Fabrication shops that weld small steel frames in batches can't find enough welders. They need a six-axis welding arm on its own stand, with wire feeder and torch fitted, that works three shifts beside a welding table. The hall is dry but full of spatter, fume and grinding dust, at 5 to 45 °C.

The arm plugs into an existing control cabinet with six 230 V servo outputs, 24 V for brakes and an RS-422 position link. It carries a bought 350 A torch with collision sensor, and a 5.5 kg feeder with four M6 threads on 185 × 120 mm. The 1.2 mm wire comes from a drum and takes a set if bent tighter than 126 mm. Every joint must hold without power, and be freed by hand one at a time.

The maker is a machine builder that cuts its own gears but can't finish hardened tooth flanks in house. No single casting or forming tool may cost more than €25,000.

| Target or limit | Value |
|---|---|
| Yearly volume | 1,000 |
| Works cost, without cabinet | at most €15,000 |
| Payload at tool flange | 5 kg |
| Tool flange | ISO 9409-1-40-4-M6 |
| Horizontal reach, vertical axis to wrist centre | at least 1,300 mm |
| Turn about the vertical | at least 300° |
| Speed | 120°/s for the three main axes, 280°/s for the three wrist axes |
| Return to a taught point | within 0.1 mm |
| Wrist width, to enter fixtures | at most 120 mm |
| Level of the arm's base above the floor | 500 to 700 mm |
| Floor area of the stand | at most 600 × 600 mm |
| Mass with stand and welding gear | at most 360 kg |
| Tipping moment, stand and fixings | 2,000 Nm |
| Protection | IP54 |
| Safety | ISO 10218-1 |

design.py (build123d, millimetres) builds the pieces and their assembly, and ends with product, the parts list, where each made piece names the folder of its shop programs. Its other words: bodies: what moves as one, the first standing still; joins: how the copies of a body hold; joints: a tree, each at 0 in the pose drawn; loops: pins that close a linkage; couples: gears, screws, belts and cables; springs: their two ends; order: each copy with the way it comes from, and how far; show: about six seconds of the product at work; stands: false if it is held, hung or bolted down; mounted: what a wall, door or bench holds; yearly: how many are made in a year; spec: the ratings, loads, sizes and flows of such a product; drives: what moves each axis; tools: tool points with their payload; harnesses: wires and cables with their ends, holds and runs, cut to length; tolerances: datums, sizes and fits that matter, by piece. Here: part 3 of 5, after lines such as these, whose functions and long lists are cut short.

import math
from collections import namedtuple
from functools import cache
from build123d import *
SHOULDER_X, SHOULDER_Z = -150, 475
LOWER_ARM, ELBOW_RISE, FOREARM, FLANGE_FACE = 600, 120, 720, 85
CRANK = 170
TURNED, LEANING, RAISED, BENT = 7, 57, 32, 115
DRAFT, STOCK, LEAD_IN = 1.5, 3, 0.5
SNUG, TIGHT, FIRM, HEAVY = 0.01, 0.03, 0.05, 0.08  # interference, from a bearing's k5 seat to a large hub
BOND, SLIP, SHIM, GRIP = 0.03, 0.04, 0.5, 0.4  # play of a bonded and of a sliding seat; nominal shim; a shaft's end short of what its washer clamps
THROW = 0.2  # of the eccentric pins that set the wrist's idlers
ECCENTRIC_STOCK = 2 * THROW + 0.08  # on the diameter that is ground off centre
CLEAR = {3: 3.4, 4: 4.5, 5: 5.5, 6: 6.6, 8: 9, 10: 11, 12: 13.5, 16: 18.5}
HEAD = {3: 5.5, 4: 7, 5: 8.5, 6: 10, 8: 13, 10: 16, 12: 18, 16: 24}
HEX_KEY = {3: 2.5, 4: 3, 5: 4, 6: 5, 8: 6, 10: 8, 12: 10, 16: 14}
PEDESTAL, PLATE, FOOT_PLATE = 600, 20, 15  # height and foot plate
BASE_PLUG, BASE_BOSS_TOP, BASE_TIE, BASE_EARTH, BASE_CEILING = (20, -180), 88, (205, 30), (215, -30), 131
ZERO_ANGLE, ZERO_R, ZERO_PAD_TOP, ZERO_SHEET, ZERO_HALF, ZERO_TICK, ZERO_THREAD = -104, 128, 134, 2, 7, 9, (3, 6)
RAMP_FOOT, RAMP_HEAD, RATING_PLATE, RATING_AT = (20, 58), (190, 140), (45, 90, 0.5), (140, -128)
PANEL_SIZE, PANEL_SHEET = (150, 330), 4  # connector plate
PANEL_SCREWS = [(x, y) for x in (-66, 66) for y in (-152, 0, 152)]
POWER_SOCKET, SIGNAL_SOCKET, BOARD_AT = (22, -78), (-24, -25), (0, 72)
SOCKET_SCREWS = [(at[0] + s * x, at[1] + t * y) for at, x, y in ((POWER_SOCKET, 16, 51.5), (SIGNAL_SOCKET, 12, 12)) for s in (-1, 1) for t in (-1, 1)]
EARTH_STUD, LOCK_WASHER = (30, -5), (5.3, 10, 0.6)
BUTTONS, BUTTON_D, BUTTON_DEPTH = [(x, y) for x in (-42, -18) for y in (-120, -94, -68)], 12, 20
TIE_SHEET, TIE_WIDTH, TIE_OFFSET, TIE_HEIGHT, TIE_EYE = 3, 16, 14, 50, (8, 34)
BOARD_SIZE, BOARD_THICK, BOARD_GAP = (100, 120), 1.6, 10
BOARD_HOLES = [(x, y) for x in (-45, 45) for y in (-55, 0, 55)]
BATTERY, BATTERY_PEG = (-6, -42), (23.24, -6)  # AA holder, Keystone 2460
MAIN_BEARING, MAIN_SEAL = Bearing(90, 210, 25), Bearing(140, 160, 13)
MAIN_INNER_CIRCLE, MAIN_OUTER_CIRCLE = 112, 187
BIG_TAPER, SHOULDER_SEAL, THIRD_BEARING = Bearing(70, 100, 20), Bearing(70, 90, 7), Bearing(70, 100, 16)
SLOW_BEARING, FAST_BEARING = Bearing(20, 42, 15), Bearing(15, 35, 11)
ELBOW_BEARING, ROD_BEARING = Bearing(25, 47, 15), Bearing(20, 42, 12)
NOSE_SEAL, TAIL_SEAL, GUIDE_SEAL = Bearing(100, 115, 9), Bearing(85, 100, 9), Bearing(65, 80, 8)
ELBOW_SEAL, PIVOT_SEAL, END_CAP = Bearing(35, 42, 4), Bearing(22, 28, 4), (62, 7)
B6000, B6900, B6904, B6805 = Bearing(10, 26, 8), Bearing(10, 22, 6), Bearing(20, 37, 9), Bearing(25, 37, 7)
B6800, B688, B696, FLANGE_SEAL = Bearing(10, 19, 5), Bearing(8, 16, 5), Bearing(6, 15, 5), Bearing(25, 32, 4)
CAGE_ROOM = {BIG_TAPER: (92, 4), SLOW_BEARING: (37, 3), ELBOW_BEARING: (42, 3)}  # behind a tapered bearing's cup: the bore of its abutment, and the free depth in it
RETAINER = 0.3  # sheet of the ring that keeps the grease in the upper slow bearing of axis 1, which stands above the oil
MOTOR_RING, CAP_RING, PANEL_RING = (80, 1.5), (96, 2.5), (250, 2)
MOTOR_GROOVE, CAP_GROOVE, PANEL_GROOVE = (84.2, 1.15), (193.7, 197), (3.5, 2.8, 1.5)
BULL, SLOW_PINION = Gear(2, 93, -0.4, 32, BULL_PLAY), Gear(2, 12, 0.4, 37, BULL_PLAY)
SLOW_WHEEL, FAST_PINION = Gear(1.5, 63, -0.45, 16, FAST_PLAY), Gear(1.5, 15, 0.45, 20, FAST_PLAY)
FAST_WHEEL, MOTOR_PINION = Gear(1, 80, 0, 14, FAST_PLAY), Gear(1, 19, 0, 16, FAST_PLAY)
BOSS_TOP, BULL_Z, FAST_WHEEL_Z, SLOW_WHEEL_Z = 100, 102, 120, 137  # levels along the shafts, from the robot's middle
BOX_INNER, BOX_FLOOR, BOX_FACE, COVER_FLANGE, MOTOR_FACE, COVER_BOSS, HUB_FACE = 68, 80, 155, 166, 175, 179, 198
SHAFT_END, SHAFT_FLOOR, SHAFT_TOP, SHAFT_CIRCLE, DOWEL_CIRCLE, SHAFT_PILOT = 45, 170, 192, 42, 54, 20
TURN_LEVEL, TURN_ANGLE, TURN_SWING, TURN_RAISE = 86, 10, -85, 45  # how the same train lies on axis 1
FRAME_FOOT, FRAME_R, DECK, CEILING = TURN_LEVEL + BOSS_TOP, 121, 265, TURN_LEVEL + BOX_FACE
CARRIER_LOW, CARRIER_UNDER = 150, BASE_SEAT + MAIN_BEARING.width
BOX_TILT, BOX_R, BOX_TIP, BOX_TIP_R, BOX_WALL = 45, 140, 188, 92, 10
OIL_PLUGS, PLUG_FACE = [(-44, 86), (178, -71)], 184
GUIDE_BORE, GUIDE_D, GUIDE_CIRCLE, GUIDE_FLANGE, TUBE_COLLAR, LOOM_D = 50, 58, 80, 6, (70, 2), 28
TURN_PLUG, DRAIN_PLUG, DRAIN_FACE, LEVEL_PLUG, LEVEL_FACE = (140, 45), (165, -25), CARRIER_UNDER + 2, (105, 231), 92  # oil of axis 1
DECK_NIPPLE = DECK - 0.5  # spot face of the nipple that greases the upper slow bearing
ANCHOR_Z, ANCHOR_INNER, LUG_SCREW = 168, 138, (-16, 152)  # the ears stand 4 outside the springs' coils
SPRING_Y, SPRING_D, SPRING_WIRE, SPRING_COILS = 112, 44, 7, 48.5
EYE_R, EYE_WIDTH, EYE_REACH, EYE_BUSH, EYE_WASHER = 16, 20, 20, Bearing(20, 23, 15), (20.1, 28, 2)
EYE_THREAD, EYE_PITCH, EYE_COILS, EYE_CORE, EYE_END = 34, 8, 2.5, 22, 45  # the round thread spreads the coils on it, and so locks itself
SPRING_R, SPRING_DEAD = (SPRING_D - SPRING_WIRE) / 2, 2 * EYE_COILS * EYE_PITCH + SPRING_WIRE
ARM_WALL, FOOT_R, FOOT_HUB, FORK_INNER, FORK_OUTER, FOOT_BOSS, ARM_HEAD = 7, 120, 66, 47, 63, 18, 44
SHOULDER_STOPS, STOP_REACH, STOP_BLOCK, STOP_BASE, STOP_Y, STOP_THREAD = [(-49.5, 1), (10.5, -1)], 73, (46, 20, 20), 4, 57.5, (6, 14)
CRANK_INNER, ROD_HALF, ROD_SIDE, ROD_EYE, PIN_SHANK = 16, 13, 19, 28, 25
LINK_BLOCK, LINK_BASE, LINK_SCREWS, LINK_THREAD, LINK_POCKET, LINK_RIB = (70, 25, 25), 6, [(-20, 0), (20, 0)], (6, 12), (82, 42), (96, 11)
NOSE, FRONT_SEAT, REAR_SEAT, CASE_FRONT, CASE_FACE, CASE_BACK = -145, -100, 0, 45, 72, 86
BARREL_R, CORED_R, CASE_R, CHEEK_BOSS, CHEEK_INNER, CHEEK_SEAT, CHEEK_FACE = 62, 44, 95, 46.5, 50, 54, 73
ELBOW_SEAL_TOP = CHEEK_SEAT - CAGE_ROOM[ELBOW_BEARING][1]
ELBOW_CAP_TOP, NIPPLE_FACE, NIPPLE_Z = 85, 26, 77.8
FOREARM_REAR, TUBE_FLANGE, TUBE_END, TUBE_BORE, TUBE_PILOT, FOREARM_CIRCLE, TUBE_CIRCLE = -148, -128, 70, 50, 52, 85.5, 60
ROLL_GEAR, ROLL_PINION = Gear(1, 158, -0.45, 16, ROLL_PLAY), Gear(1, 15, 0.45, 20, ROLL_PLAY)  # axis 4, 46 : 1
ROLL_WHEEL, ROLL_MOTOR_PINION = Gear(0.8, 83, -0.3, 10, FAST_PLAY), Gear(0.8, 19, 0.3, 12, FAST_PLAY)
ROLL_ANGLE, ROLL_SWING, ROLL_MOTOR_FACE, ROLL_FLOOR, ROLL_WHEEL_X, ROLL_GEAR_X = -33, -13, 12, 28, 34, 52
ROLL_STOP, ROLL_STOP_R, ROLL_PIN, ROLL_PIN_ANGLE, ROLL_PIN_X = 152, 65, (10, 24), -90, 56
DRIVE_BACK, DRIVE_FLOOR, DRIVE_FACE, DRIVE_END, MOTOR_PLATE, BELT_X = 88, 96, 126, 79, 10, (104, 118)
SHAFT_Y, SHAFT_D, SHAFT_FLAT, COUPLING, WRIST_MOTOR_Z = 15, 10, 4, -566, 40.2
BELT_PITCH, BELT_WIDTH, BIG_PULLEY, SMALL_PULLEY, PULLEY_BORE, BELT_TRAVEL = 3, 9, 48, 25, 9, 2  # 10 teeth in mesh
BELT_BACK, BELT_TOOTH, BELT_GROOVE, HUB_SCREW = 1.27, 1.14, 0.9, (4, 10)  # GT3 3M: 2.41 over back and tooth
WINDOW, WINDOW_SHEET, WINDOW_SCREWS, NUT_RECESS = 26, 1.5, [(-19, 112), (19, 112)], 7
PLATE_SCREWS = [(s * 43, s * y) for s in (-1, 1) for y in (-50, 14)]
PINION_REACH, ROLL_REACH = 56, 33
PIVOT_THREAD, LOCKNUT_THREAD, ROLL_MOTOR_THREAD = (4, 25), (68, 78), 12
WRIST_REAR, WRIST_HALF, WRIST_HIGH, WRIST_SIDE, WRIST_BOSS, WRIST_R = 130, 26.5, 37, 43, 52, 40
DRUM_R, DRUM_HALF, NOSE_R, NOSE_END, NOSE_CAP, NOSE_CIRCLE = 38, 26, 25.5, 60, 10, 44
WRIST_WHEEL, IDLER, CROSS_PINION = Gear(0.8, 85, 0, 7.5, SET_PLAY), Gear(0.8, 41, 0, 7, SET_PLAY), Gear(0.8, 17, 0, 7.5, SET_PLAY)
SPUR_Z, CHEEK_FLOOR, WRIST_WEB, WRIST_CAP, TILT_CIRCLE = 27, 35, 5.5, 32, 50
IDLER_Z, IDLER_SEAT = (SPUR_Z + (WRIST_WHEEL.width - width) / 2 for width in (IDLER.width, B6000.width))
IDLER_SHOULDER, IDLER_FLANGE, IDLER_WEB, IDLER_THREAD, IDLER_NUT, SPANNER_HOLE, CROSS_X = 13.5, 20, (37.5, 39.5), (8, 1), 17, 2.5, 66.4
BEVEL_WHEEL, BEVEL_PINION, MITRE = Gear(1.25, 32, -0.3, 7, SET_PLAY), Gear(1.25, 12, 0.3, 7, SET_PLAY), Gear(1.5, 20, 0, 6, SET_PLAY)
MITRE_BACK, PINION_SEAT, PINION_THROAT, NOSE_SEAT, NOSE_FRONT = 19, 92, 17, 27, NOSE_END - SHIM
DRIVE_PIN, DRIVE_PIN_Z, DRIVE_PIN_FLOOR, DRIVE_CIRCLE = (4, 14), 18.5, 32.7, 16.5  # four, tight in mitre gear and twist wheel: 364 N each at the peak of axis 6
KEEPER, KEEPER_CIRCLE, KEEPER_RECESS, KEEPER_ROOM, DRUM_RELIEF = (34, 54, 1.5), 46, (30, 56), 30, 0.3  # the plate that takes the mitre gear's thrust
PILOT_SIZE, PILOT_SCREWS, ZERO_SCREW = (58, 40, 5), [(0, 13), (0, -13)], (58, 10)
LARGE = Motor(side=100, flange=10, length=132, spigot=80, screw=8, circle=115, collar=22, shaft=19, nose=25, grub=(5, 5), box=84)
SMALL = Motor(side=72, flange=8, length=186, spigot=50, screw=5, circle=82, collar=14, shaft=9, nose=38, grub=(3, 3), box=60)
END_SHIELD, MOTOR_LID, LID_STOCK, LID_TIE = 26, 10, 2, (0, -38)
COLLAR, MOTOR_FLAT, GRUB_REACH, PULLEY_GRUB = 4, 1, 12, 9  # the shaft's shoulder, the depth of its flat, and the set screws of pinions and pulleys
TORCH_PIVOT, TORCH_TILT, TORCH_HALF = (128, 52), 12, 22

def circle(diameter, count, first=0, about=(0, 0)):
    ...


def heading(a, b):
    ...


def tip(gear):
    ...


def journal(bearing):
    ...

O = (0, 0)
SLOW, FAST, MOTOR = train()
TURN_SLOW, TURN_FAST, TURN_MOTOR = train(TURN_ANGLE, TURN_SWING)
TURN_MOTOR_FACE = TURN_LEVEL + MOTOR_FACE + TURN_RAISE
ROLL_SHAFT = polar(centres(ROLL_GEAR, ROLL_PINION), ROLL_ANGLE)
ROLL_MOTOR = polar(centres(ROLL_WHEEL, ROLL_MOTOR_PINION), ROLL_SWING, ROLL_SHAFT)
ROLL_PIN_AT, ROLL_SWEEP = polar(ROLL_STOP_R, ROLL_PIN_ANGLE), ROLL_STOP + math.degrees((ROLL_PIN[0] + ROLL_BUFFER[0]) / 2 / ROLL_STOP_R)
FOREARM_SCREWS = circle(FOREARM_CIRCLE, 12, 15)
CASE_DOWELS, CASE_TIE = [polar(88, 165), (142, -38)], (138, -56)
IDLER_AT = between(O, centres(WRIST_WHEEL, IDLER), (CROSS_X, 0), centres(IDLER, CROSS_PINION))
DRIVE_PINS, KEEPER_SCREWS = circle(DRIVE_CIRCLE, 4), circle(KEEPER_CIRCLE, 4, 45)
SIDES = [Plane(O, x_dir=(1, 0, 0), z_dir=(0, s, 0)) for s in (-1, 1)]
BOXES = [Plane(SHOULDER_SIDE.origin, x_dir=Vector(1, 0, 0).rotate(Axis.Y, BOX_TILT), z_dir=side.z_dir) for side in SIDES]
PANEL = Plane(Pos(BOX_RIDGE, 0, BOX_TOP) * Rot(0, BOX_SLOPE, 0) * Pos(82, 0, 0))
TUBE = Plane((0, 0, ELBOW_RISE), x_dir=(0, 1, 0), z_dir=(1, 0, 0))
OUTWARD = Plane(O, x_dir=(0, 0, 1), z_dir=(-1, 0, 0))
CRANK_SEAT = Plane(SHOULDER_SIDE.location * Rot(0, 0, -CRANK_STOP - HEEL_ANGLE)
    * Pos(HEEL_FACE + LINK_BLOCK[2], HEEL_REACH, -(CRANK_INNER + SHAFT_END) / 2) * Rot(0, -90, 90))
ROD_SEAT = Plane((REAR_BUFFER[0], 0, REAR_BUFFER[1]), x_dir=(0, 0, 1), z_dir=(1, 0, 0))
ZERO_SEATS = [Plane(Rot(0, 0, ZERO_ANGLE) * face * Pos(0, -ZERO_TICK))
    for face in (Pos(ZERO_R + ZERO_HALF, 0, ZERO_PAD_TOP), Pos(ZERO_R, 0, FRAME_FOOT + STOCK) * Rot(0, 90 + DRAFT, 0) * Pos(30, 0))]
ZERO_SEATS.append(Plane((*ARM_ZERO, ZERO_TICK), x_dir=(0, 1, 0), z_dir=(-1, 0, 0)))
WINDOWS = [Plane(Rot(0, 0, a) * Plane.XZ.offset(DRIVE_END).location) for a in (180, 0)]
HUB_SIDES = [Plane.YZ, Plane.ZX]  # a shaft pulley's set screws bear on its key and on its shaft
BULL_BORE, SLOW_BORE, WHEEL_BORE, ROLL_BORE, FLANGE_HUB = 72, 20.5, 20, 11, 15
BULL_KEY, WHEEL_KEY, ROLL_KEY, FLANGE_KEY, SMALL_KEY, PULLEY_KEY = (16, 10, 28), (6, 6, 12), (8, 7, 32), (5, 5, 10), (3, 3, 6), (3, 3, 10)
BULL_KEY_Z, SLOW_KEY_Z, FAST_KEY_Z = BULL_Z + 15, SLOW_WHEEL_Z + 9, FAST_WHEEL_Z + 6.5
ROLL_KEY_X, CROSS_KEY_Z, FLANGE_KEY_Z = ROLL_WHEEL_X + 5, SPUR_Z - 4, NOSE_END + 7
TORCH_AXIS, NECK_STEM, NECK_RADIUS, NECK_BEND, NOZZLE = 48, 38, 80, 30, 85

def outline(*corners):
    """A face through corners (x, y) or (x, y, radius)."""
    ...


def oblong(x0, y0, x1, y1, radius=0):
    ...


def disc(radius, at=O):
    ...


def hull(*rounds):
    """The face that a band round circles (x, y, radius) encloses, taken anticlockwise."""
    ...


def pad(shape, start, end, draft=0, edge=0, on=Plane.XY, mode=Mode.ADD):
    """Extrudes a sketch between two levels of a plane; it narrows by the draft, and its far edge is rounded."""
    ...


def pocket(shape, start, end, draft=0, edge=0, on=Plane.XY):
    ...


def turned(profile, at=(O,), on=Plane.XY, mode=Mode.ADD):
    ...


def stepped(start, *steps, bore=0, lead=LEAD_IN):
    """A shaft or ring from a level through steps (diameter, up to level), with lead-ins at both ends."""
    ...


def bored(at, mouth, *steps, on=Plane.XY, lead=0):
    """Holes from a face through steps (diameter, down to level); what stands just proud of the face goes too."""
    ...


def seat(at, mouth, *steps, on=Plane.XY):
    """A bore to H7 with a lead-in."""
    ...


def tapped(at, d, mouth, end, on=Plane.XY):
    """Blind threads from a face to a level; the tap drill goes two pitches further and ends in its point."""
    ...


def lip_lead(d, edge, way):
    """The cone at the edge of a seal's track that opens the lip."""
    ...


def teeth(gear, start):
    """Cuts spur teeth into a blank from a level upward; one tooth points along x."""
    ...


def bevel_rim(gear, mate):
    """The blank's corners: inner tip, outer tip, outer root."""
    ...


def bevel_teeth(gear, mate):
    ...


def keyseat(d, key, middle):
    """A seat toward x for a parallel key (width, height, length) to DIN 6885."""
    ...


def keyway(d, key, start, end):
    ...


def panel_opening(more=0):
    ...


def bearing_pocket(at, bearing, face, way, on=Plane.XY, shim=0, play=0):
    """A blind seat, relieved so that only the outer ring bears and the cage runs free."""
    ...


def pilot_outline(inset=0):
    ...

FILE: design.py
# ---------------------------------------------------------------- Gears, shafts and pins of axes 1 to 3


@cache
def make_turn_gear():
    low = TURN_LEVEL + BULL_Z
    with BuildPart() as part:
        stepped(CARRIER_UNDER - 5, (MAIN_BEARING.bore - SLIP, CARRIER_UNDER), (MAIN_SEAL.bore, low), (2 * tip(BULL), low + BULL.width), bore=GUIDE_SEAL.bore + 4)
        lip_lead(MAIN_SEAL.bore, CARRIER_UNDER, 1)
        seat([O], low + BULL.width, (GUIDE_SEAL.outside, low + BULL.width - GUIDE_SEAL.width))
        tapped(circle(MAIN_INNER_CIRCLE, 12), 8, CARRIER_UNDER, CARRIER_UNDER + 19)
        teeth(BULL, low)
    return part.part


@cache
def make_seal_tube():
    """Stands in the oil of axis 1 round the cable way, and is the hard, ground track of the inner seal."""
    low, track = FRAME_FOOT + 20, GUIDE_SEAL.bore - BOND
    with BuildPart() as part:
        stepped(low, (track, DECK - 1 - TUBE_COLLAR[1]), (TUBE_COLLAR[0], DECK - 1), bore=GUIDE_D)
        lip_lead(track, low, 1)
    return part.part


@cache
def make_cable_guide():
    with BuildPart() as part:
        stepped(FRAME_FOOT, (GUIDE_D - 0.3, DECK - 1), (GUIDE_CIRCLE + 12, DECK - 1 + GUIDE_FLANGE), bore=GUIDE_BORE, lead=1.5)
        bored(circle(GUIDE_CIRCLE, 4, 45), DECK + GUIDE_FLANGE, (CLEAR[5], DECK - 1))
    return part.part


@cache
def make_output_shaft():
    d = journal(BIG_TAPER)
    with BuildPart() as part:
        stepped(SHAFT_END - 4, (SHAFT_PILOT - SLIP, SHAFT_END), (d, BOSS_TOP), (BULL_BORE + HEAVY, BULL_Z + BULL.width), (82, SHAFT_TOP - BIG_TAPER.width), (d, SHAFT_TOP))
        lip_lead(d, SHAFT_END, 1)
        seat([O], SHAFT_TOP, (END_CAP[0], SHAFT_FLOOR))  # an end cap keeps the oil from the screws
        bored(circle(SHAFT_CIRCLE, 6, 30), SHAFT_FLOOR, (CLEAR[12], SHAFT_END))
        seat(circle(DOWEL_CIRCLE, 3), SHAFT_END, (8, SHAFT_END + 10))
        keyseat(BULL_BORE, BULL_KEY, BULL_KEY_Z)
    return part.part


@cache
def make_output_gear():
    with BuildPart() as part:
        stepped(BOSS_TOP, (84, BULL_Z), (2 * tip(BULL), BULL_Z + BULL.width), bore=BULL_BORE)
        keyway(BULL_BORE, BULL_KEY, BOSS_TOP, BULL_Z + BULL.width)
        bored(circle(128, 6, 30), BULL_Z + BULL.width, (24, BULL_Z))
        teeth(BULL, BULL_Z)
    return part.part


@cache
def make_slow_shaft():
    d = journal(SLOW_BEARING)
    with BuildPart() as part:
        stepped(BOSS_TOP - SLOW_BEARING.width, (d, BOSS_TOP), (2 * tip(SLOW_PINION), SLOW_WHEEL_Z), (SLOW_BORE + TIGHT, BOX_FACE - GRIP), (d, BOX_FACE + SLOW_BEARING.width))
        turned([(d / 2, BOX_FACE - GRIP), (d / 2 + 1, BOX_FACE - GRIP - 1), (d / 2 + 1, BOX_FACE - GRIP)], mode=Mode.SUBTRACT)  # leads the wheel onto its seat
        keyseat(SLOW_BORE, WHEEL_KEY, SLOW_KEY_Z)
        teeth(SLOW_PINION, BOSS_TOP)
    return part.part


@cache
def make_slow_wheel():
    with BuildPart() as part:
        stepped(SLOW_WHEEL_Z, (2 * tip(SLOW_WHEEL), SLOW_WHEEL_Z + SLOW_WHEEL.width), (26, BOX_FACE), bore=SLOW_BORE)
        keyway(SLOW_BORE, WHEEL_KEY, SLOW_WHEEL_Z, BOX_FACE)
        teeth(SLOW_WHEEL, SLOW_WHEEL_Z)
    return part.part


@cache
def make_fast_shaft():
    d, low = journal(FAST_BEARING), FAST_WHEEL_Z + FAST_WHEEL.width
    with BuildPart() as part:
        stepped(BOSS_TOP - FAST_BEARING.width, (d, BOSS_TOP), (WHEEL_BORE + TIGHT, low), (2 * tip(FAST_PINION), low + FAST_PINION.width),
            (20, BOX_FACE), (d, BOX_FACE + FAST_BEARING.width))
        keyseat(WHEEL_BORE, WHEEL_KEY, FAST_KEY_Z)
        teeth(FAST_PINION, low)
    return part.part


def keyed_wheel(gear, level, bore, key):
    with BuildPart() as part:
        stepped(level, (2 * tip(gear), level + gear.width), bore=bore)
        keyway(bore, key, level, level + gear.width)
        teeth(gear, level)
    return part.part


@cache
def make_fast_wheel():
    return keyed_wheel(FAST_WHEEL, FAST_WHEEL_Z, WHEEL_BORE, WHEEL_KEY)


def large_pinion(reach, *tip_end):
    """Its hub is shrunk onto the motor's shaft, up to the shoulder, and a set screw bears on the flat."""
    bore, rim, top = (LARGE.shaft - TIGHT) / 2, tip(MOTOR_PINION), MOTOR_PINION.width - reach
    with BuildPart() as part:
        turned([*tip_end, (rim, -reach, LEAD_IN), (rim, top), (8, top), (8, -LARGE.nose - 4), (14, -LARGE.nose - 4, 14 - rim), (14, -COLLAR, LEAD_IN),
                (bore, -COLLAR, LEAD_IN), (bore, -LARGE.nose - 0.5), (0, -LARGE.nose - 0.5)])
        bored([(0, -GRUB_REACH)], 14, (LARGE.grub[0], 0), on=Plane.YZ)
        teeth(MOTOR_PINION, -reach)
    return part.part


@cache
def make_motor_pinion():
    return large_pinion(PINION_REACH, (0, -PINION_REACH))


@cache
def make_turn_pinion():
    """Its tip runs in a bearing in the carrier, so that the mesh lies between two supports."""
    r, shoulder = B6000.bore / 2, FRAME_FOOT - TURN_MOTOR_FACE + SHIM
    return large_pinion(PINION_REACH + TURN_RAISE, (0, shoulder - B6000.width), (r, shoulder - B6000.width, 1), (r, shoulder), (7, shoulder), (7, -PINION_REACH - TURN_RAISE))


@cache
def make_crank_pin():
    half = ROD_BEARING.width / 2
    with BuildPart() as part:
        stepped(GRIP - half, (journal(ROD_BEARING), half), (PIN_SHANK + FIRM, SHAFT_END))
        tapped([O], 8, GRIP - half, 12)
    return part.part


@cache
def make_rod_pin():
    with BuildPart() as part:
        stepped(GRIP - CHEEK_FACE, (journal(ROD_BEARING), ROD_BEARING.width / 2), (PIN_SHANK + FIRM, CHEEK_FACE))
        tapped([O], 8, GRIP - CHEEK_FACE, 18 - CHEEK_FACE)
    return part.part


def sleeve(bore, outside, start, end, lead=0.2):
    with BuildPart() as part:
        stepped(start, (outside, end), bore=bore, lead=lead)
    return part.part


@cache
def make_rod_sleeve():
    return sleeve(ROD_BEARING.bore + 0.1, PIN_SHANK - SLIP, -CHEEK_FACE, -ROD_BEARING.width / 2)

@cache
def make_elbow_pivot():
    """Screws into the lower arm (M20), takes the bearing's locknut (M25 x 1.5) and carries the spring."""
    d, inner, end = ELBOW_BEARING.bore, SPRING_Y - EYE_WIDTH / 2 - EYE_WASHER[2], SPRING_Y + EYE_WIDTH / 2
    with BuildPart() as part:
        stepped(PIVOT_THREAD[0], (20, PIVOT_THREAD[1]), (16.5, ARM_HEAD - 14), (d - SLIP, ARM_HEAD), (ELBOW_SEAL.bore, ELBOW_SEAL_TOP),
            (d, LOCKNUT_THREAD[1]), (PIVOT_SEAL.bore, inner), (EYE_BUSH.bore - SLIP, end))
        chamfer(part.edges().filter_by_position(Axis.Z, inner, inner).sort_by(SortBy.LENGTH)[-1], LEAD_IN)  # the outer seal goes on last, over a fitting sleeve
        lip_lead(ELBOW_SEAL.bore, ARM_HEAD, 1)
        for s in (1, -1):
            pocket(oblong(-12, ELBOW_CAP_TOP + 3, 12, inner - 3), s * 9.5, s * 12, on=Plane.YZ)
        tapped([O], 8, end, end - 18)
    return part.part


@cache
def make_elbow_cap():
    with BuildPart() as part:
        stepped(CHEEK_FACE - 3, (ELBOW_BEARING.outside + HEAVY, CHEEK_FACE), (53, ELBOW_CAP_TOP), bore=PIVOT_SEAL.outside)
        bored([O], CHEEK_FACE - 3, (41, ELBOW_CAP_TOP - PIVOT_SEAL.width))
        bored([(0, NIPPLE_Z)], NIPPLE_FACE + 1, (8.5, NIPPLE_FACE), (6, 16), on=Plane.YZ)  # for a grease nipple
    return part.part


@cache
def make_anchor_pin():
    inner = SPRING_Y - EYE_WIDTH / 2
    with BuildPart() as part:
        stepped(inner - 4, (30, inner), (EYE_BUSH.bore - SLIP, ANCHOR_INNER), (18 - SLIP, BOX_FACE - 1))
        tapped([O], 10, BOX_FACE - 1, BOX_FACE - 22)
    return part.part


@cache
def make_anchor_spacer():
    """Keeps the spring's coils clear of the frame's ear."""
    return sleeve(EYE_BUSH.bore + 0.1, 26, SPRING_Y + EYE_WIDTH / 2, ANCHOR_INNER)


def eye_core():
    with BuildPart() as part:
        pad(disc(EYE_CORE / 2), EYE_END, EYE_REACH, edge=4)
    return part.part


@cache
def eye_outside():
    crest = EYE_THREAD / 2
    with BuildPart() as part:
        turned([(0, EYE_R - 2), (9, EYE_R - 2), (crest, EYE_REACH - 2), (crest, EYE_END - 6), (crest - 3, EYE_END), (0, EYE_END)])
        for k in range(math.ceil(EYE_COILS)):
            level = EYE_REACH + SPRING_WIRE / 2 + k * EYE_PITCH
            turn = Edge.make_helix(EYE_PITCH, EYE_PITCH, SPRING_R, (0, 0, level))
            sweep(Plane.XZ * disc(SPRING_WIRE / 2 + 0.1, (SPRING_R, level)), turn, is_frenet=True, mode=Mode.SUBTRACT)
        pad(hull((0, 0, EYE_R), *[(s * 8, EYE_R - 1, 4) for s in (1, -1)]), 1 - EYE_WIDTH / 2, EYE_WIDTH / 2 - 1, on=Plane.XZ)
        pad(disc(EYE_R - 1.5), -EYE_WIDTH / 2 - 0.6, EYE_WIDTH / 2 + 0.6, on=Plane.XZ)
        add(eye_core(), mode=Mode.SUBTRACT)
    return part.part


@cache
def make_spring_eye():
    """It is screwed into the spring's end coils. Its round thread tapers off, so that the wire leaves it without a kink."""
    half = (EYE_WIDTH - GRIP) / 2
    with BuildPart() as part:
        add(eye_outside())
        for side in SIDES:
            pocket(disc(EYE_R - 1), half, half + STOCK, on=side)
            seat([O], half, (EYE_BUSH.outside, -half), on=side)
    return part.part


def spring_coils():
    """Pitch and turns of the coils on the lower eye, of the working ones as they are stretched, and of those on the upper eye."""
    return (EYE_PITCH, EYE_COILS), ((SPRING_FITTED - SPRING_DEAD) / SPRING_COILS, SPRING_COILS), (EYE_PITCH, EYE_COILS)


@cache
def make_balancing_spring():
    level, angle = SPRING_WIRE / 2, 0
    with BuildPart() as part:
        with BuildLine() as path:
            for pitch, turns in spring_coils():
                for _ in range(round(2 * turns)):
                    add(Edge.make_helix(pitch, pitch / 2, SPRING_R, (0, 0, level)).rotate(Axis.Z, angle))
                    level, angle = level + pitch / 2, angle + 180
        sweep(Plane.XZ * disc(SPRING_WIRE / 2, (SPRING_R, SPRING_WIRE / 2)), path.wire(), is_frenet=True)
    return part.part


# ---------------------------------------------------------------- Drives of axes 4 to 6


@cache
def make_tubular_shaft():
    shoulder = FRONT_SEAT - BIG_TAPER.width
    with BuildPart() as part:
        stepped(FOREARM_REAR - 6, (TUBE_CIRCLE - SLIP, FOREARM_REAR), (NOSE_SEAL.bore, TUBE_FLANGE), (76.5, shoulder), (journal(BIG_TAPER), TUBE_END), bore=TUBE_BORE)
        lip_lead(NOSE_SEAL.bore, TUBE_FLANGE, -1)
        seat([O], TUBE_END, (TUBE_PILOT, TUBE_END - 5))
        bored(FOREARM_SCREWS, TUBE_FLANGE, (CLEAR[5], FOREARM_REAR))
        tapped(circle(TUBE_CIRCLE, 6, 30), 5, TUBE_END, TUBE_END - 14)
        keyseat(BIG_TAPER.bore, ROLL_KEY, CASE_FRONT)
    return part.part


@cache
def make_roll_gear():
    """Its rear hub is the hard, ground track of the tail seal."""
    with BuildPart() as part:
        stepped(REAR_SEAT + BIG_TAPER.width + SHIM, (84, ROLL_GEAR_X), (2 * tip(ROLL_GEAR), ROLL_GEAR_X + ROLL_GEAR.width), (TAIL_SEAL.bore, DRIVE_BACK),
            bore=BIG_TAPER.bore + SLIP, lead=1.5)
        lip_lead(TAIL_SEAL.bore, DRIVE_BACK, -1)
        keyway(BIG_TAPER.bore, ROLL_KEY, REAR_SEAT, DRIVE_BACK)
        seat([ROLL_PIN_AT], ROLL_GEAR_X + ROLL_GEAR.width, (ROLL_PIN[0], ROLL_PIN_X))
        teeth(ROLL_GEAR, ROLL_GEAR_X)
    return part.part


@cache
def make_roll_shaft():
    floor, low = ROLL_FLOOR + 2, ROLL_GEAR_X - 2
    with BuildPart() as part:
        stepped(floor - B6900.width, (journal(B6900), floor), (ROLL_BORE + TIGHT, ROLL_WHEEL_X + ROLL_WHEEL.width), (13, low),
            (2 * tip(ROLL_PINION), low + ROLL_PINION.width), (13, CASE_FACE), (journal(B6900), CASE_FACE + B6900.width))
        keyseat(ROLL_BORE, SMALL_KEY, ROLL_KEY_X)
        teeth(ROLL_PINION, low)
    return part.part


@cache
def make_roll_wheel():
    return keyed_wheel(ROLL_WHEEL, ROLL_WHEEL_X, ROLL_BORE, SMALL_KEY)


@cache
def make_roll_pinion():
    """Shrunk onto the motor's shaft, which runs right through it; a set screw bears on the flat."""
    with BuildPart() as part:
        stepped(-ROLL_REACH, (2 * tip(ROLL_MOTOR_PINION), ROLL_MOTOR_PINION.width - ROLL_REACH), (13.5, -COLLAR), bore=SMALL.shaft - SNUG)
        bored([(0, -GRUB_REACH)], 7, (SMALL.grub[0], 0), on=Plane.YZ)
        teeth(ROLL_MOTOR_PINION, -ROLL_REACH)
    return part.part


def drive_outline():
    return oblong(-49, -DRIVE_END, 49, DRIVE_END, 24)


@cache
def make_drive_housing():
    """Through a window at each end the belt is laid on its motor's pulley, and its tension is tried."""
    with BuildPart() as part:
        pad(drive_outline(), DRIVE_BACK, DRIVE_FACE)
        pad(disc(BIG_TAPER.bore / 2 - 0.2), TUBE_END, DRIVE_BACK)
        pad(disc(TUBE_PILOT / 2 - SLIP), TUBE_END - 4, TUBE_END)
        pocket(hull((SHAFT_Y, 0, 26), (0, WRIST_MOTOR_Z, 15), (-SHAFT_Y, 0, 26), (0, -WRIST_MOTOR_Z, 15)), DRIVE_FLOOR, DRIVE_FACE)
        pocket(oblong(-WINDOW / 2, -DRIVE_END, WINDOW / 2, DRIVE_END), DRIVE_FLOOR, DRIVE_FACE)
        seat(circle(2 * SHAFT_Y, 2), DRIVE_FLOOR, (B6900.outside + BOND, DRIVE_FLOOR - B6900.width), (16.5, TUBE_END - 4))
        bored(circle(TUBE_CIRCLE, 6, 30), DRIVE_FLOOR, (9.5, DRIVE_BACK + 1), (CLEAR[5], TUBE_END))
        tapped(PLATE_SCREWS, 5, DRIVE_FACE, DRIVE_FACE - 14)
        for window in WINDOWS:
            tapped(WINDOW_SCREWS, 4, 0, -10, window)
    return part.part


@cache
def make_belt_cover():
    with BuildPart() as part:
        pad(oblong(-25, DRIVE_BACK + 2, 25, DRIVE_FACE + MOTOR_PLATE - 2, 3), 0, WINDOW_SHEET)
        bored(WINDOW_SCREWS, WINDOW_SHEET, (CLEAR[4], 0))
    return part.part


def belt_slot(at, width):
    return hull(*[(at[0], at[1] + s * BELT_TRAVEL, width / 2) for s in (-1, 1)])


@cache
def make_motor_plate():
    """Each motor slides in slots to tension its belt; its nuts slide in recesses that keep them from turning."""
    top = DRIVE_FACE + MOTOR_PLATE
    with BuildPart() as part:
        pad(drive_outline(), DRIVE_FACE, top)
        for motor in circle(2 * WRIST_MOTOR_Z, 2, 90):
            pocket(belt_slot(motor, SMALL.spigot + 0.2), DRIVE_FACE, top)
            for at in circle(SMALL.circle, 4, 45, motor):
                pocket(belt_slot(at, CLEAR[SMALL.screw]), DRIVE_FACE, top)
                pocket(Pos(*at) * oblong(-4.1, -5 - BELT_TRAVEL, 4.1, 5 + BELT_TRAVEL, 3), DRIVE_FACE, DRIVE_FACE + NUT_RECESS)
        bored(PLATE_SCREWS, top, (CLEAR[5], DRIVE_FACE))
    return part.part


def shaft_flat(start, end):
    pocket(oblong(-SHAFT_D, start, SHAFT_D, end), SHAFT_FLAT, SHAFT_D, on=Plane.YZ)


@cache
def make_drive_shaft():
    with BuildPart() as part:
        stepped(COUPLING + 0.5, (journal(B6900), BELT_X[0] - 6), (PULLEY_BORE - SLIP / 2, DRIVE_FACE - 2))
        shaft_flat(COUPLING, COUPLING + 15)
        for x in BELT_X:
            keyseat(PULLEY_BORE, PULLEY_KEY, x)
    return part.part


@cache
def make_coupling_sleeve():
    with BuildPart() as part:
        stepped(COUPLING - 17, (20, COUPLING + 17), bore=SHAFT_D + SLIP)
        bored([(0, COUPLING + z) for z in (-9, 9)], 10, (5, 0), on=Plane.YZ)
    return part.part


@cache
def make_pilot_plate():
    with BuildPart() as part:
        pad(pilot_outline(0.05), 0, PILOT_SIZE[2])
        bored(circle(2 * SHAFT_Y, 2), PILOT_SIZE[2], (15.5, 0))
        bored(PILOT_SCREWS, PILOT_SIZE[2], (CLEAR[4], 0))
    return part.part


def bevel_blank(gear, mate, bore, *back):
    """Turns the cones of a bevel gear, whose apex is the origin, and goes on through the points behind them."""
    front, *rim = bevel_rim(gear, mate)
    turned([(bore / 2, front[1]), front, *rim, *back, (bore / 2, back[-1][1])])


@cache
def make_bevel_pinion():
    heel, shoulder, end = bevel_rim(BEVEL_PINION, BEVEL_WHEEL)[-1], PINION_SEAT - SHIM - CROSS_X, FOREARM + COUPLING - 0.5 - CROSS_X
    with BuildPart() as part:
        bevel_blank(BEVEL_PINION, BEVEL_WHEEL, 0, (heel[0], shoulder), (journal(B6800) / 2, shoulder), (journal(B6800) / 2, end, LEAD_IN))
        pad(disc(PINION_THROAT / 2 - 0.1), 0, end, mode=Mode.INTERSECT)
        shaft_flat(end - 14.5, end)
        bevel_teeth(BEVEL_PINION, BEVEL_WHEEL)
    return part.part


@cache
def make_bevel_wheel():
    heel = bevel_rim(BEVEL_WHEEL, BEVEL_PINION)[-1]
    with BuildPart() as part:
        bevel_blank(BEVEL_WHEEL, BEVEL_PINION, SHAFT_D, (9, heel[1]), (9, SPUR_Z - SHAFT_Y))
        keyway(SHAFT_D, SMALL_KEY, 0, SPUR_Z - SHAFT_Y)
        bevel_teeth(BEVEL_WHEEL, BEVEL_PINION)
    return part.part


@cache
def make_cross_shaft():
    with BuildPart() as part:
        stepped(WRIST_WEB - B696.width, (journal(B696), WRIST_WEB + SHIM), (8, 18), (SHAFT_D + TIGHT, SPUR_Z),
            (2 * tip(CROSS_PINION), SPUR_Z + CROSS_PINION.width), (journal(B6900), CHEEK_FLOOR + B6900.width), lead=0.3)
        keyseat(SHAFT_D, SMALL_KEY, CROSS_KEY_Z)
        teeth(CROSS_PINION, SPUR_Z)
    return part.part


@cache
def make_idler():
    """Its 6000 bearing takes 1550 N at axis 5's peak, of a static rating of 1960 N."""
    with BuildPart() as part:
        stepped(IDLER_Z, (2 * tip(IDLER), IDLER_Z + IDLER.width), bore=B6000.outside + BOND, lead=0.3)
        teeth(IDLER, IDLER_Z)
    return part.part


def idler_pin_blank():
    with BuildPart() as part:
        stepped(IDLER_SEAT, (journal(B6000) + ECCENTRIC_STOCK, IDLER_SEAT + B6000.width), (IDLER_SHOULDER, CHEEK_FLOOR + 0.2),
            (IDLER_FLANGE - SNUG, IDLER_WEB[0]), (IDLER_THREAD[0], WRIST_SIDE))
        pocket(oblong(-IDLER_NUT, -1.1, IDLER_NUT, 1.1), WRIST_SIDE, WRIST_SIDE - 1)
    return part.part


@cache
def make_idler_pin():
    """Its journal is eccentric: turned by its slot from outside, it draws the idler into both meshes. Its flange is centred in the cheek."""
    with BuildPart() as part:
        add(idler_pin_blank())
        pocket(disc(IDLER_SHOULDER) - disc(journal(B6000) / 2, (THROW, 0)), IDLER_SEAT, IDLER_SEAT + B6000.width)
    return part.part


@cache
def make_idler_nut():
    """Lies flush in the cheek, and takes a pin spanner. It clamps the pin's flange with 9 kN: that tips at 26 Nm, and the meshes give 10.5 Nm at most."""
    with BuildPart() as part:
        stepped(IDLER_WEB[1], (IDLER_NUT, WRIST_SIDE), bore=IDLER_THREAD[0], lead=0.2)
        bored(circle((IDLER_NUT + IDLER_THREAD[0]) / 2, 2, 90), WRIST_SIDE, (SPANNER_HOLE, IDLER_WEB[1]))
    return part.part


def wheel_and_trunnion():
    """A shim on each trunnion takes up the end play between the cheeks."""
    return (2 * tip(WRIST_WHEEL), SPUR_Z + WRIST_WHEEL.width), (journal(B6904), CHEEK_FLOOR + B6904.width)


@cache
def make_tilt_wheel():
    top = SPUR_Z + WRIST_WHEEL.width
    with BuildPart() as part:
        stepped(MITRE_BACK, (B6805.outside - SLIP, DRUM_HALF), (60, SPUR_Z), *wheel_and_trunnion())
        bearing_pocket(O, B688, MITRE_BACK, 1, play=BOND)
        bored(circle(TILT_CIRCLE, 4, 45), top, (7.5, top - 4.2), (CLEAR[4], DRUM_HALF))
        seat([(TILT_CIRCLE / 2, 0)], top, (5, DRUM_HALF))
        teeth(WRIST_WHEEL, SPUR_Z)
    return part.part


def twist_wheel_blank():
    """Its boss clamps the twist bearing's inner ring. A recess clears the keeper, whose screws are driven through four holes."""
    (hub, rim), top = (d / 2 for d in KEEPER_RECESS), SPUR_Z + WRIST_WHEEL.width
    with BuildPart() as part:
        stepped(-MITRE_BACK - B688.width, (journal(B688), DRUM_HALF), (2 * hub - 2, SPUR_Z), *wheel_and_trunnion())
        turned([(hub, SPUR_Z), (rim, SPUR_Z), (rim, KEEPER_ROOM), (hub, KEEPER_ROOM)], mode=Mode.SUBTRACT)
        bored(circle(KEEPER_CIRCLE, 4, 45 - 180 / MITRE.teeth), top, (7, KEEPER_ROOM))
        teeth(WRIST_WHEEL, SPUR_Z)
    return part.part


@cache
def make_twist_wheel():
    r = DRIVE_PIN[0] / 2
    with BuildPart() as part:
        add(twist_wheel_blank())
        turned([(0, DRUM_HALF), (r + 0.3, DRUM_HALF), (r, DRUM_HALF + 0.3), (r, DRIVE_PIN_FLOOR), (0, DRIVE_PIN_FLOOR + r * math.tan(math.radians(31)))], DRIVE_PINS, mode=Mode.SUBTRACT)
    return part.part


@cache
def make_mitre_gear():
    """Runs in the tilt body; the twist wheel plugs through it, and four pins make the two one."""
    heel, hub, end = bevel_rim(MITRE, MITRE)[-1][0], journal(B6805) / 2, DRUM_HALF - 0.2
    with BuildPart() as part:
        bevel_blank(MITRE, MITRE, B688.bore + SLIP, (heel, MITRE_BACK - SHIM), (hub, MITRE_BACK - SHIM), (hub, end, LEAD_IN))
        seat(DRIVE_PINS, end, (DRIVE_PIN[0], DRIVE_PIN_Z - 0.5))
        bevel_teeth(MITRE, MITRE)
    return part.part


@cache
def make_bearing_keeper():
    """Clamps the twist bearing's outer ring against 240 N of bevel thrust."""
    bore, outside, sheet = KEEPER
    with BuildPart() as part:
        pad(disc(outside / 2), 0, sheet)
        bored([O], sheet, (bore, 0))
        bored(KEEPER_SCREWS, sheet, (CLEAR[3], 0))
    return part.part


@cache
def make_flange_shaft():
    end = NOSE_END + NOSE_CAP + 4 - GRIP
    with BuildPart() as part:
        bevel_blank(MITRE, MITRE, 0, (bevel_rim(MITRE, MITRE)[-1][0], MITRE_BACK))
        bevel_teeth(MITRE, MITRE)
        stepped(MITRE_BACK - 1, (24, NOSE_SEAT - SHIM), (journal(B6904), NOSE_FRONT - GRIP), (FLANGE_HUB - SLIP, end))
        keyseat(FLANGE_HUB, FLANGE_KEY, FLANGE_KEY_Z)
        tapped([O], 6, end, end - 13)
    return part.part


@cache
def make_nose_spacer():
    return sleeve(32, B6904.outside - 0.1, NOSE_SEAT + B6904.width, NOSE_FRONT - B6904.width)


@cache
def make_inner_spacer():
    """The flange screw clamps both inner rings on it. With its shim it is 0.02 shorter than would just take up the bearings' play."""
    return sleeve(B6904.bore + 0.1, 25, NOSE_SEAT + B6904.width, NOSE_FRONT - B6904.width - SHIM)


@cache
def make_pinion_spacer():
    return sleeve(16, B6800.outside - 0.1, PINION_SEAT + B6800.width, WRIST_REAR - B6800.width)


# ---------------------------------------------------------------- Small plates and the electrics


@cache
def make_zero_plate():
    with BuildPart() as part:
        pad(oblong(-ZERO_HALF, -8, ZERO_HALF, 22, 3), 0, ZERO_SHEET)
        bored([O], ZERO_SHEET, (CLEAR[3], 0))
        pocket(oblong(-ZERO_HALF, ZERO_TICK - 0.1, ZERO_HALF, ZERO_TICK + 0.1), ZERO_SHEET, ZERO_SHEET - 0.3)
    return part.part


@cache
def make_connector_plate():
    with BuildPart() as part:
        with BuildSketch():
            RectangleRounded(*PANEL_SIZE, 6)
            with Locations(POWER_SOCKET):
                RectangleRounded(35, 82, 2, mode=Mode.SUBTRACT)  # bulkhead housing of size 16 B
        extrude(amount=PANEL_SHEET)
        bored(PANEL_SCREWS, PANEL_SHEET, (CLEAR[5], 0))
        bored([SIGNAL_SOCKET], PANEL_SHEET, (20.5, 0))
        bored(BUTTONS, PANEL_SHEET, (BUTTON_D + 0.3, 0))
        bored(SOCKET_SCREWS, PANEL_SHEET, (4, 0))
        bored([EARTH_STUD], PANEL_SHEET, (5, 0))
        bored([(BOARD_AT[0] + x, BOARD_AT[1] + y) for x, y in BOARD_HOLES], PANEL_SHEET, (4.2, 0))
    return part.part


@cache
def make_measuring_board():
    with BuildPart() as part:
        with BuildSketch():
            Rectangle(*BOARD_SIZE)
        extrude(amount=BOARD_THICK)
        bored(BOARD_HOLES, BOARD_THICK, (3.2, 0))
        bored([(BATTERY[0] + s * BATTERY_PEG[0], BATTERY[1] + s * BATTERY_PEG[1]) for s in (-1, 1)], BOARD_THICK, (2.6, 0))
    return part.part


@cache
def make_cable_bracket():
    t, back = TIE_SHEET, TIE_OFFSET
    with BuildPart() as part:
        pad(outline((-8, 0), (back, 0, 2 * t), (back, TIE_HEIGHT), (back - t, TIE_HEIGHT), (back - t, t, t), (-8, t)), -TIE_WIDTH / 2, TIE_WIDTH / 2, on=Plane.XZ)
        bored([O], t, (CLEAR[5], 0))
        bored([(0, TIE_EYE[1])], back, (TIE_EYE[0], back - t), on=Plane.YZ)
    return part.part


# ---------------------------------------------------------------- Bought parts


def grub_place(motor, z=-GRUB_REACH):
    return Pos(motor.shaft / 2 - MOTOR_FLAT + motor.grub[1], 0, z) * Rot(0, 90, 0)


@cache
def make_rotor(motor):
    with BuildPart() as part:
        stepped(-motor.nose, (motor.shaft, -COLLAR), (motor.collar, motor.flange + 5), (0.5 * motor.side - 1, motor.length - END_SHIELD - 30), (10, motor.length))
        pocket(oblong(-motor.shaft, -motor.nose, motor.shaft, -COLLAR - 2), motor.shaft / 2 - MOTOR_FLAT, motor.shaft, on=Plane.YZ)
    return part.part


@cache
def make_brake(motor):
    return sleeve(10.2, 0.6 * motor.side, motor.length - END_SHIELD - 28, motor.length - END_SHIELD)


@cache
def make_resolver(motor):
    return sleeve(10.2, 0.6 * motor.side, motor.length - 20, motor.length - 2)


@cache
def make_ring(bearing, outer):
    bore, rim, width = bearing.bore / 2, bearing.outside / 2, bearing.width
    race = (rim - bore) * (0.45 if bearing is MAIN_BEARING else 0.32)
    side = [(bore + race + 0.02, 0.3), (rim - race, 0.3), (rim - race, 0), (rim, 0)] if outer else [(bore, 0), (bore + race, 0)]
    with BuildPart() as part:
        turned(side + [(r, width - z) for r, z in side[::-1]])
        if bearing is MAIN_BEARING and outer:
            bored(circle(MAIN_OUTER_CIRCLE, 12, TURN_ANGLE + 15), 0, (14, 8), (CLEAR[8], bearing.width))
        elif bearing is MAIN_BEARING:
            bored(circle(MAIN_INNER_CIRCLE, 12), 0, (CLEAR[8], bearing.width))
    return part.part


@cache
def make_seal(size):
    inner, outer, width = size.bore / 2, size.outside / 2, size.width
    with BuildPart() as part:
        turned([(inner + 0.5, 0), (outer, 0), (outer, width), (inner + 0.5, width), (inner - 0.3, width / 2 + 0.5), (inner - 0.3, width / 2 - 0.5)])
    return part.part


@cache
def make_o_ring(size):
    with BuildPart() as part:
        Torus(sum(size) / 2, size[1] / 2)
    return part.part


@cache
def make_x_ring(size):
    with BuildPart() as part:
        with BuildSketch(Plane.XZ):
            with Locations((sum(size) / 2, 0)):
                RectangleRounded(size[1], size[1], size[1] / 5)
                with PolarLocations(0.65 * size[1], 4):
                    Circle(0.28 * size[1], mode=Mode.SUBTRACT)
        revolve(axis=Axis.Z)
    return part.part


@cache
def make_rating_plate():
    with BuildPart() as part:
        with BuildSketch():
            RectangleRounded(*RATING_PLATE[:2], 3)
        extrude(amount=RATING_PLATE[2])
    return part.part


@cache
def make_end_cap():
    with BuildPart() as part:
        stepped(0, END_CAP)
        bored([O], 0, (END_CAP[0] - 4, END_CAP[1] - 2))
    return part.part


@cache
def make_grommet(size):
    with BuildPart() as part:
        stepped(-size.width, (size.outside + 0.6, 0), (size.outside + 10, 4), bore=size.bore, lead=1.5)
    return part.part


@cache
def make_panel_ring():
    path = panel_opening(PANEL_GROOVE[0]).outer_wire()
    with BuildPart() as part:
        sweep(Plane(path @ 0, z_dir=path % 0) * disc(PANEL_RING[1] / 2), path)
    return part.part


def hexagon(across):
    return outline(*circle(across / math.cos(math.pi / 6), 6))


@cache
def make_screw(d, length):
    with BuildPart() as part:
        stepped(-length, (d, 0), (HEAD[d], d), lead=min(0.1 * d, 0.6))
        pocket(hexagon(HEX_KEY[d]), d, 0.45 * d)
    return part.part


@cache
def make_button_screw(d, length):
    with BuildPart() as part:
        turned([(0, -length), (d / 2, -length, 0.1 * d), (d / 2, 0), (0.9 * d, 0), (0.82 * d, 0.22 * d), (0.4 * d, 0.55 * d), (0, 0.55 * d)])
        pocket(hexagon(2 * d / 3), 0.55 * d, 0.15 * d)
    return part.part


@cache
def make_set_screw(d, length):
    with BuildPart() as part:
        stepped(-length, (d, 0))
        pocket(hexagon(d / 2), 0, -length / 2)
    return part.part


@cache
def make_plug(d):
    with BuildPart() as part:
        stepped(-12, (d, 0), (d + 5, 3))
        pocket(hexagon(d / 2), 3, -4)
    return part.part


@cache
def make_washer(bore, outside, thick):
    return sleeve(bore, outside, 0, thick)


def make_cup_shim(bearing):
    return make_washer(CAGE_ROOM[bearing][0], bearing.outside - 0.2, SHIM)


@cache
def make_grease_retainer():
    """It is clamped under the cone, and its rim runs against the cup."""
    bore, hub, rim, dish = SLOW_BEARING.bore / 2 + 0.05, 13.5, SLOW_BEARING.outside / 2 - 0.8, 1
    with BuildPart() as part:
        turned([(bore, 0), (hub, 0), (hub + dish, -dish), (rim, -dish), (rim, RETAINER - SLIP), (rim - RETAINER, RETAINER - SLIP),
                (rim - RETAINER, RETAINER - dish), (hub + dish, RETAINER - dish), (hub, RETAINER), (bore, RETAINER)])
    return part.part


@cache
def make_dowel(d, length):
    with BuildPart() as part:
        stepped(0, (d, length))
    return part.part


@cache
def make_key(key):
    """It lies on x = 0, along z."""
    width, height, length = key
    with BuildPart() as part:
        pad(hull(*[(0, s * (length - width) / 2, width / 2) for s in (-1, 1)]), 0, height, on=Plane.YZ)
    return part.part


@cache
def make_nut(d, across, height):
    with BuildPart() as part:
        pad(hexagon(across), 0, height)
        bored([O], 0, (d, height))
    return part.part


@cache
def make_grease_nipple():
    with BuildPart() as part:
        turned([(0, -5), (3, -5, LEAD_IN), (3, 3), (2.2, 4), (2.2, 5.5), (3.25, 7), (2, 10), (0, 10)])
        pad(hexagon(7), 0, 3)
    return part.part


@cache
def make_release_button():
    with BuildPart() as part:
        stepped(-BUTTON_DEPTH, (BUTTON_D, 0), (17.5, 4), (10, 6))
    return part.part


@cache
def make_locknut():
    with BuildPart() as part:
        stepped(0, (32, 1.5), (38, 7), bore=ELBOW_BEARING.bore)
        with PolarLocations(19, 4):
            Box(4, 5, 20, mode=Mode.SUBTRACT)
    return part.part


@cache
def make_buffer():
    with BuildPart() as part:
        stepped(-10, (6, 0), (20, 10), lead=1)
    return part.part


def buffer_block(size, base, screws):
    with BuildPart() as part:
        Box(*size, align=(Align.CENTER, Align.CENTER, Align.MIN))
        bored(screws, size[2], (11, base), (CLEAR[6], 0))
    return part.part


@cache
def make_shoulder_buffer():
    """Two take the foot's cheeks at each end, in compression: 9 MPa at the drive's peak."""
    return buffer_block(STOP_BLOCK, STOP_BASE, [O])


@cache
def make_link_buffer():
    """It is softer than those of axis 2, so that it spares the rod."""
    return buffer_block(LINK_BLOCK, LINK_BASE, LINK_SCREWS)


def pulley_radius(count):
    return count * BELT_PITCH / (2 * math.pi) - 0.38


def pulley_grooves(count, start, end):
    turned([(0, start), (BELT_GROOVE, start), (BELT_GROOVE, end), (0, end)], circle(2 * pulley_radius(count) - 0.6, count), mode=Mode.SUBTRACT)


@cache
def make_shaft_pulley():
    """It slides onto its key and is set by two screws. It is open to the rear, where the belt passes the other drive shaft in a gap of 2.97."""
    r = pulley_radius(BIG_PULLEY)
    with BuildPart() as part:
        stepped(-6, (48.5, -5), (2 * r, 6), bore=PULLEY_BORE, lead=0.3)
        keyway(PULLEY_BORE, PULLEY_KEY, -6, 6)
        pulley_grooves(BIG_PULLEY, -5, 6)
        for side in HUB_SIDES:
            bored([O], r, (HUB_SCREW[0], 0), on=side)
    return part.part


@cache
def make_motor_pulley():
    """Its flange guides the belt's rear edge, and that of the shaft pulley the front one."""
    r = pulley_radius(SMALL_PULLEY)
    with BuildPart() as part:
        stepped(-5.5, (2 * r, 5), (27, 6), (15, PULLEY_GRUB + 3.5), bore=SMALL.shaft + BOND, lead=0.3)
        pulley_grooves(SMALL_PULLEY, -5.5, 5)
        bored([(0, PULLEY_GRUB)], r, (SMALL.grub[0], 0), on=Plane.YZ)
    return part.part


@cache
def make_belt():
    wheels = [(-SHAFT_Y, 0, pulley_radius(BIG_PULLEY)), (0, WRIST_MOTOR_Z, pulley_radius(SMALL_PULLEY))]
    half = BELT_WIDTH / 2
    with BuildPart() as part:
        pad(hull(*[(x, y, r + BELT_BACK) for x, y, r in wheels]), -half, half)
        pocket(hull(*wheels), -half, half)
        spans = hull(*[(x, y, r + BELT_GROOVE - BELT_TOOTH) for x, y, r in wheels]).edges().filter_by(GeomType.LINE)
        turned([(0, -half), (BELT_GROOVE, -half), (BELT_GROOVE, half), (0, half)], [span @ 0.5 + span % 0.5 * k * BELT_PITCH for span in spans for k in range(-4, 5)])
    return part.part


@cache
def make_power_socket():
    with BuildPart() as part:
        pad(oblong(-22, -57, 22, 57, 4), 0, 4)
        pad(oblong(-21, -47, 21, 47, 4), 4, 28)
        pad(oblong(-17, -40, 17, 40, 2), 0, -14)
        pocket(oblong(-17, -42, 17, 42, 2), 28, 16)
        bored([(x - POWER_SOCKET[0], y - POWER_SOCKET[1]) for x, y in SOCKET_SCREWS[:4]], 4, (CLEAR[4], 0))
    return part.part


@cache
def make_signal_socket():
    with BuildPart() as part:
        pad(oblong(-17, -17, 17, 17, 4), 0, 4)
        stepped(-10, (20, 2), (23, 24))
        bored([O], 24, (18, 10))
        bored([(x - SIGNAL_SOCKET[0], y - SIGNAL_SOCKET[1]) for x, y in SOCKET_SCREWS[4:]], 4, (CLEAR[4], 0))
    return part.part


# ---------------------------------------------------------------- Places

BASE = Pos(0, 0, PEDESTAL)
FRAME = BASE * Rot(0, 0, TURNED)
SHOULDER = FRAME * Pos(SHOULDER_X, 0, SHOULDER_Z)
LOWER = SHOULDER * Rot(0, LEANING, 0)
CRANKED = SHOULDER * Rot(0, RAISED, 0)
ROD = CRANKED * Pos(CRANK, 0, 0) * Rot(0, LEANING - RAISED, 0)
ELBOW = LOWER * Pos(0, 0, LOWER_ARM) * Rot(0, RAISED - LEANING, 0)

ROLL = ELBOW * TUBE.location
WRIST = ELBOW * Pos(-FOREARM, 0, ELBOW_RISE)
TILT = WRIST * Rot(0, -BENT, 0)
TWIST = TILT * OUTWARD.location
TOOL = TWIST * Pos(0, 0, FLANGE_FACE)
TORCH = TOOL * Pos(TORCH_PIVOT[1], 0, TORCH_PIVOT[0]) * Rot(0, -TORCH_TILT, 0)
NECK = TORCH * Pos(TORCH_AXIS, 0, 84)

NEAR, FAR = (side.location for side in SIDES)
OVER = Rot(180, 0, 0)
GEARBOXES = [FRAME * box.location for box in BOXES]
LARGE_MOTORS = [FRAME * Pos(*TURN_MOTOR, TURN_MOTOR_FACE), *[box * Pos(*MOTOR, MOTOR_FACE) for box in GEARBOXES]]
SMALL_MOTORS = [ROLL * Pos(*ROLL_MOTOR, ROLL_MOTOR_FACE) * OVER, *[ROLL * Rot(0, 0, a) * Pos(0, WRIST_MOTOR_Z, DRIVE_FACE + MOTOR_PLATE) for a in (0, 180)]]
SPRING_ENDS = [((SHOULDER * Pos(0, y, ANCHOR_Z)).position, (ELBOW * Pos(0, y, 0)).position) for y in (-SPRING_Y, SPRING_Y)]
SPRING_FITTED = (SPRING_ENDS[0][1] - SPRING_ENDS[0][0]).length - 2 * EYE_REACH
EYES = [Plane(a, x_dir=(b - a).cross(Plane(FRAME).y_dir), z_dir=b - a).location for ends in SPRING_ENDS for a, b in (ends, ends[::-1])]
PANEL_TOP = BASE * PANEL.location * Pos(0, 0, PANEL_SHEET)
BOARD = BASE * PANEL.location * Pos(*BOARD_AT, PANEL_SHEET - BOARD_GAP) * OVER
LUGS = [SHOULDER * Rot(0, 0, a) * NEAR * Pos(0, 0, BOX_FACE) for a in (0, 180)]
ELBOW_SIDES, WRIST_SIDES = ([link * side for side in (NEAR, FAR)] for link in (ELBOW, WRIST))
ZERO_PLATES = [WRIST * Pos(ZERO_SCREW[0], -ZERO_SCREW[1], -WRIST_HIGH) * OVER, *[link * face.location for link, face in zip((BASE, FRAME, LOWER), ZERO_SEATS)]]
LINK_BUFFERS = [FRAME * CRANK_SEAT.location, LOWER * ROD_SEAT.location]
PIN_ENDS = [ROD * NEAR * Pos(0, 0, ROD_BEARING.width / 2), ELBOW * FAR * Pos(CRANK, 0, CHEEK_FACE),
    *[side * Pos(0, 0, SPRING_Y + EYE_WIDTH / 2) for side in ELBOW_SIDES]]
PLUGS = [FRAME * Pos(*TURN_PLUG, DECK - 1), *[box * Pos(u, s * v, PLUG_FACE) for box, s in zip(GEARBOXES, (1, -1)) for u, v in OIL_PLUGS],
    FRAME * Pos(*DRAIN_PLUG, DRAIN_FACE) * OVER, FRAME * Pos(LEVEL_PLUG[0], LEVEL_FACE, LEVEL_PLUG[1]) * FAR]
NIPPLES = [*[side * Pos(NIPPLE_FACE, 0, NIPPLE_Z) * Plane.YZ.location for side in ELBOW_SIDES], FRAME * Pos(*TURN_SLOW, DECK_NIPPLE)]
EARTHS = [PANEL_TOP * Pos(*EARTH_STUD, -PANEL_SHEET) * OVER, BASE * Pos(*BASE_EARTH, BASE_CEILING) * OVER]
GUIDE_TOP = DECK - 1 + GUIDE_FLANGE
TIES = [BASE * Pos(*BASE_TIE, BASE_CEILING) * Rot(0, 0, 90) * OVER, ROLL * Pos(*CASE_TIE, CASE_BACK),
        SMALL_MOTORS[1] * Pos(0, 0, SMALL.length + MOTOR_LID + 7) * Rot(0, 0, -90),
        LARGE_MOTORS[0] * Pos(*LID_TIE, LARGE.length + MOTOR_LID) * Rot(0, 0, -90)]


def up(z):
    return Pos(0, 0, z)


def spread(places, points, z=0, turn=Pos()):
    return [place * Pos(*p, z) * turn for place in places for p in points]


def geared(place, angle, *stages):
    """The place of each shaft of a spur train, turned so that its teeth mesh. A stage is (gear, next gear, next shaft)."""
    at, shafts = O, []
    for gear, mate, there in stages:
        line = heading(at, there)
        at, angle = there, line + 180 + 180 / mate.teeth - (angle - line) * gear.teeth / mate.teeth
        shafts.append(place * Pos(*at) * Rot(0, 0, angle))
    return shafts, angle


def main_train(place, angle, slow, fast, motor):
    return geared(place, angle, (BULL, SLOW_PINION, slow), (SLOW_WHEEL, FAST_PINION, fast), (FAST_WHEEL, MOTOR_PINION, motor))[0]


def wrist_train(side, angle):
    """Idler, cross shaft and bevel pinion behind a wrist wheel."""
    shafts, angle = geared(side, angle, (WRIST_WHEEL, IDLER, IDLER_AT), (IDLER, CROSS_PINION, (CROSS_X, 0)))
    pinion = Plane((CROSS_X, 0, SHAFT_Y), x_dir=(0, 0, 1), z_dir=(1, 0, 0)).location
    return *shafts, side * pinion * Rot(0, 0, (180 - angle * BEVEL_WHEEL.teeth) / BEVEL_PINION.teeth)


def keyed(place, d, key, z):
    return place * Pos(d / 2 - 0.6 * key[1], 0, z) * make_key(key)


def rings(bearing, outer):
    return [place * make_ring(bearing, outer) for place in BEARINGS[bearing]]


TRAINS = [main_train(FRAME * up(TURN_LEVEL), -TURNED, TURN_SLOW, TURN_FAST, TURN_MOTOR),
    *[main_train(box, angle, SLOW, FAST, MOTOR) for box, angle in zip(GEARBOXES, (BOX_TILT - LEANING, RAISED - BOX_TILT))]]
SLOWS, FASTS, PINIONS = zip(*TRAINS)
LARGE_ROTORS = [place * up(MOTOR_FACE + lift) for place, lift in zip(PINIONS, (TURN_RAISE, 0, 0))]
OUTPUTS = [LOWER * NEAR, CRANKED * FAR]
ROLL_TRAIN = geared(ROLL, 0, (ROLL_GEAR, ROLL_PINION, ROLL_SHAFT), (ROLL_WHEEL, ROLL_MOTOR_PINION, ROLL_MOTOR))[0]
TWIST_WHEEL = TILT * FAR * Rot(0, 0, 180 / MITRE.teeth)
IDLERS, CROSSES, BEVELS = zip(*map(wrist_train, WRIST_SIDES, (BENT, 180 / MITRE.teeth - BENT)))
SHAFTS = [place * up(FOREARM - CROSS_X) for place in BEVELS]
SMALL_ROTORS = [ROLL_TRAIN[1] * up(ROLL_MOTOR_FACE) * OVER, *SMALL_MOTORS[1:]]
MOTOR_PULLEYS = [place * up(x - DRIVE_FACE - MOTOR_PLATE) for place, x in zip(SMALL_ROTORS[1:], BELT_X)]
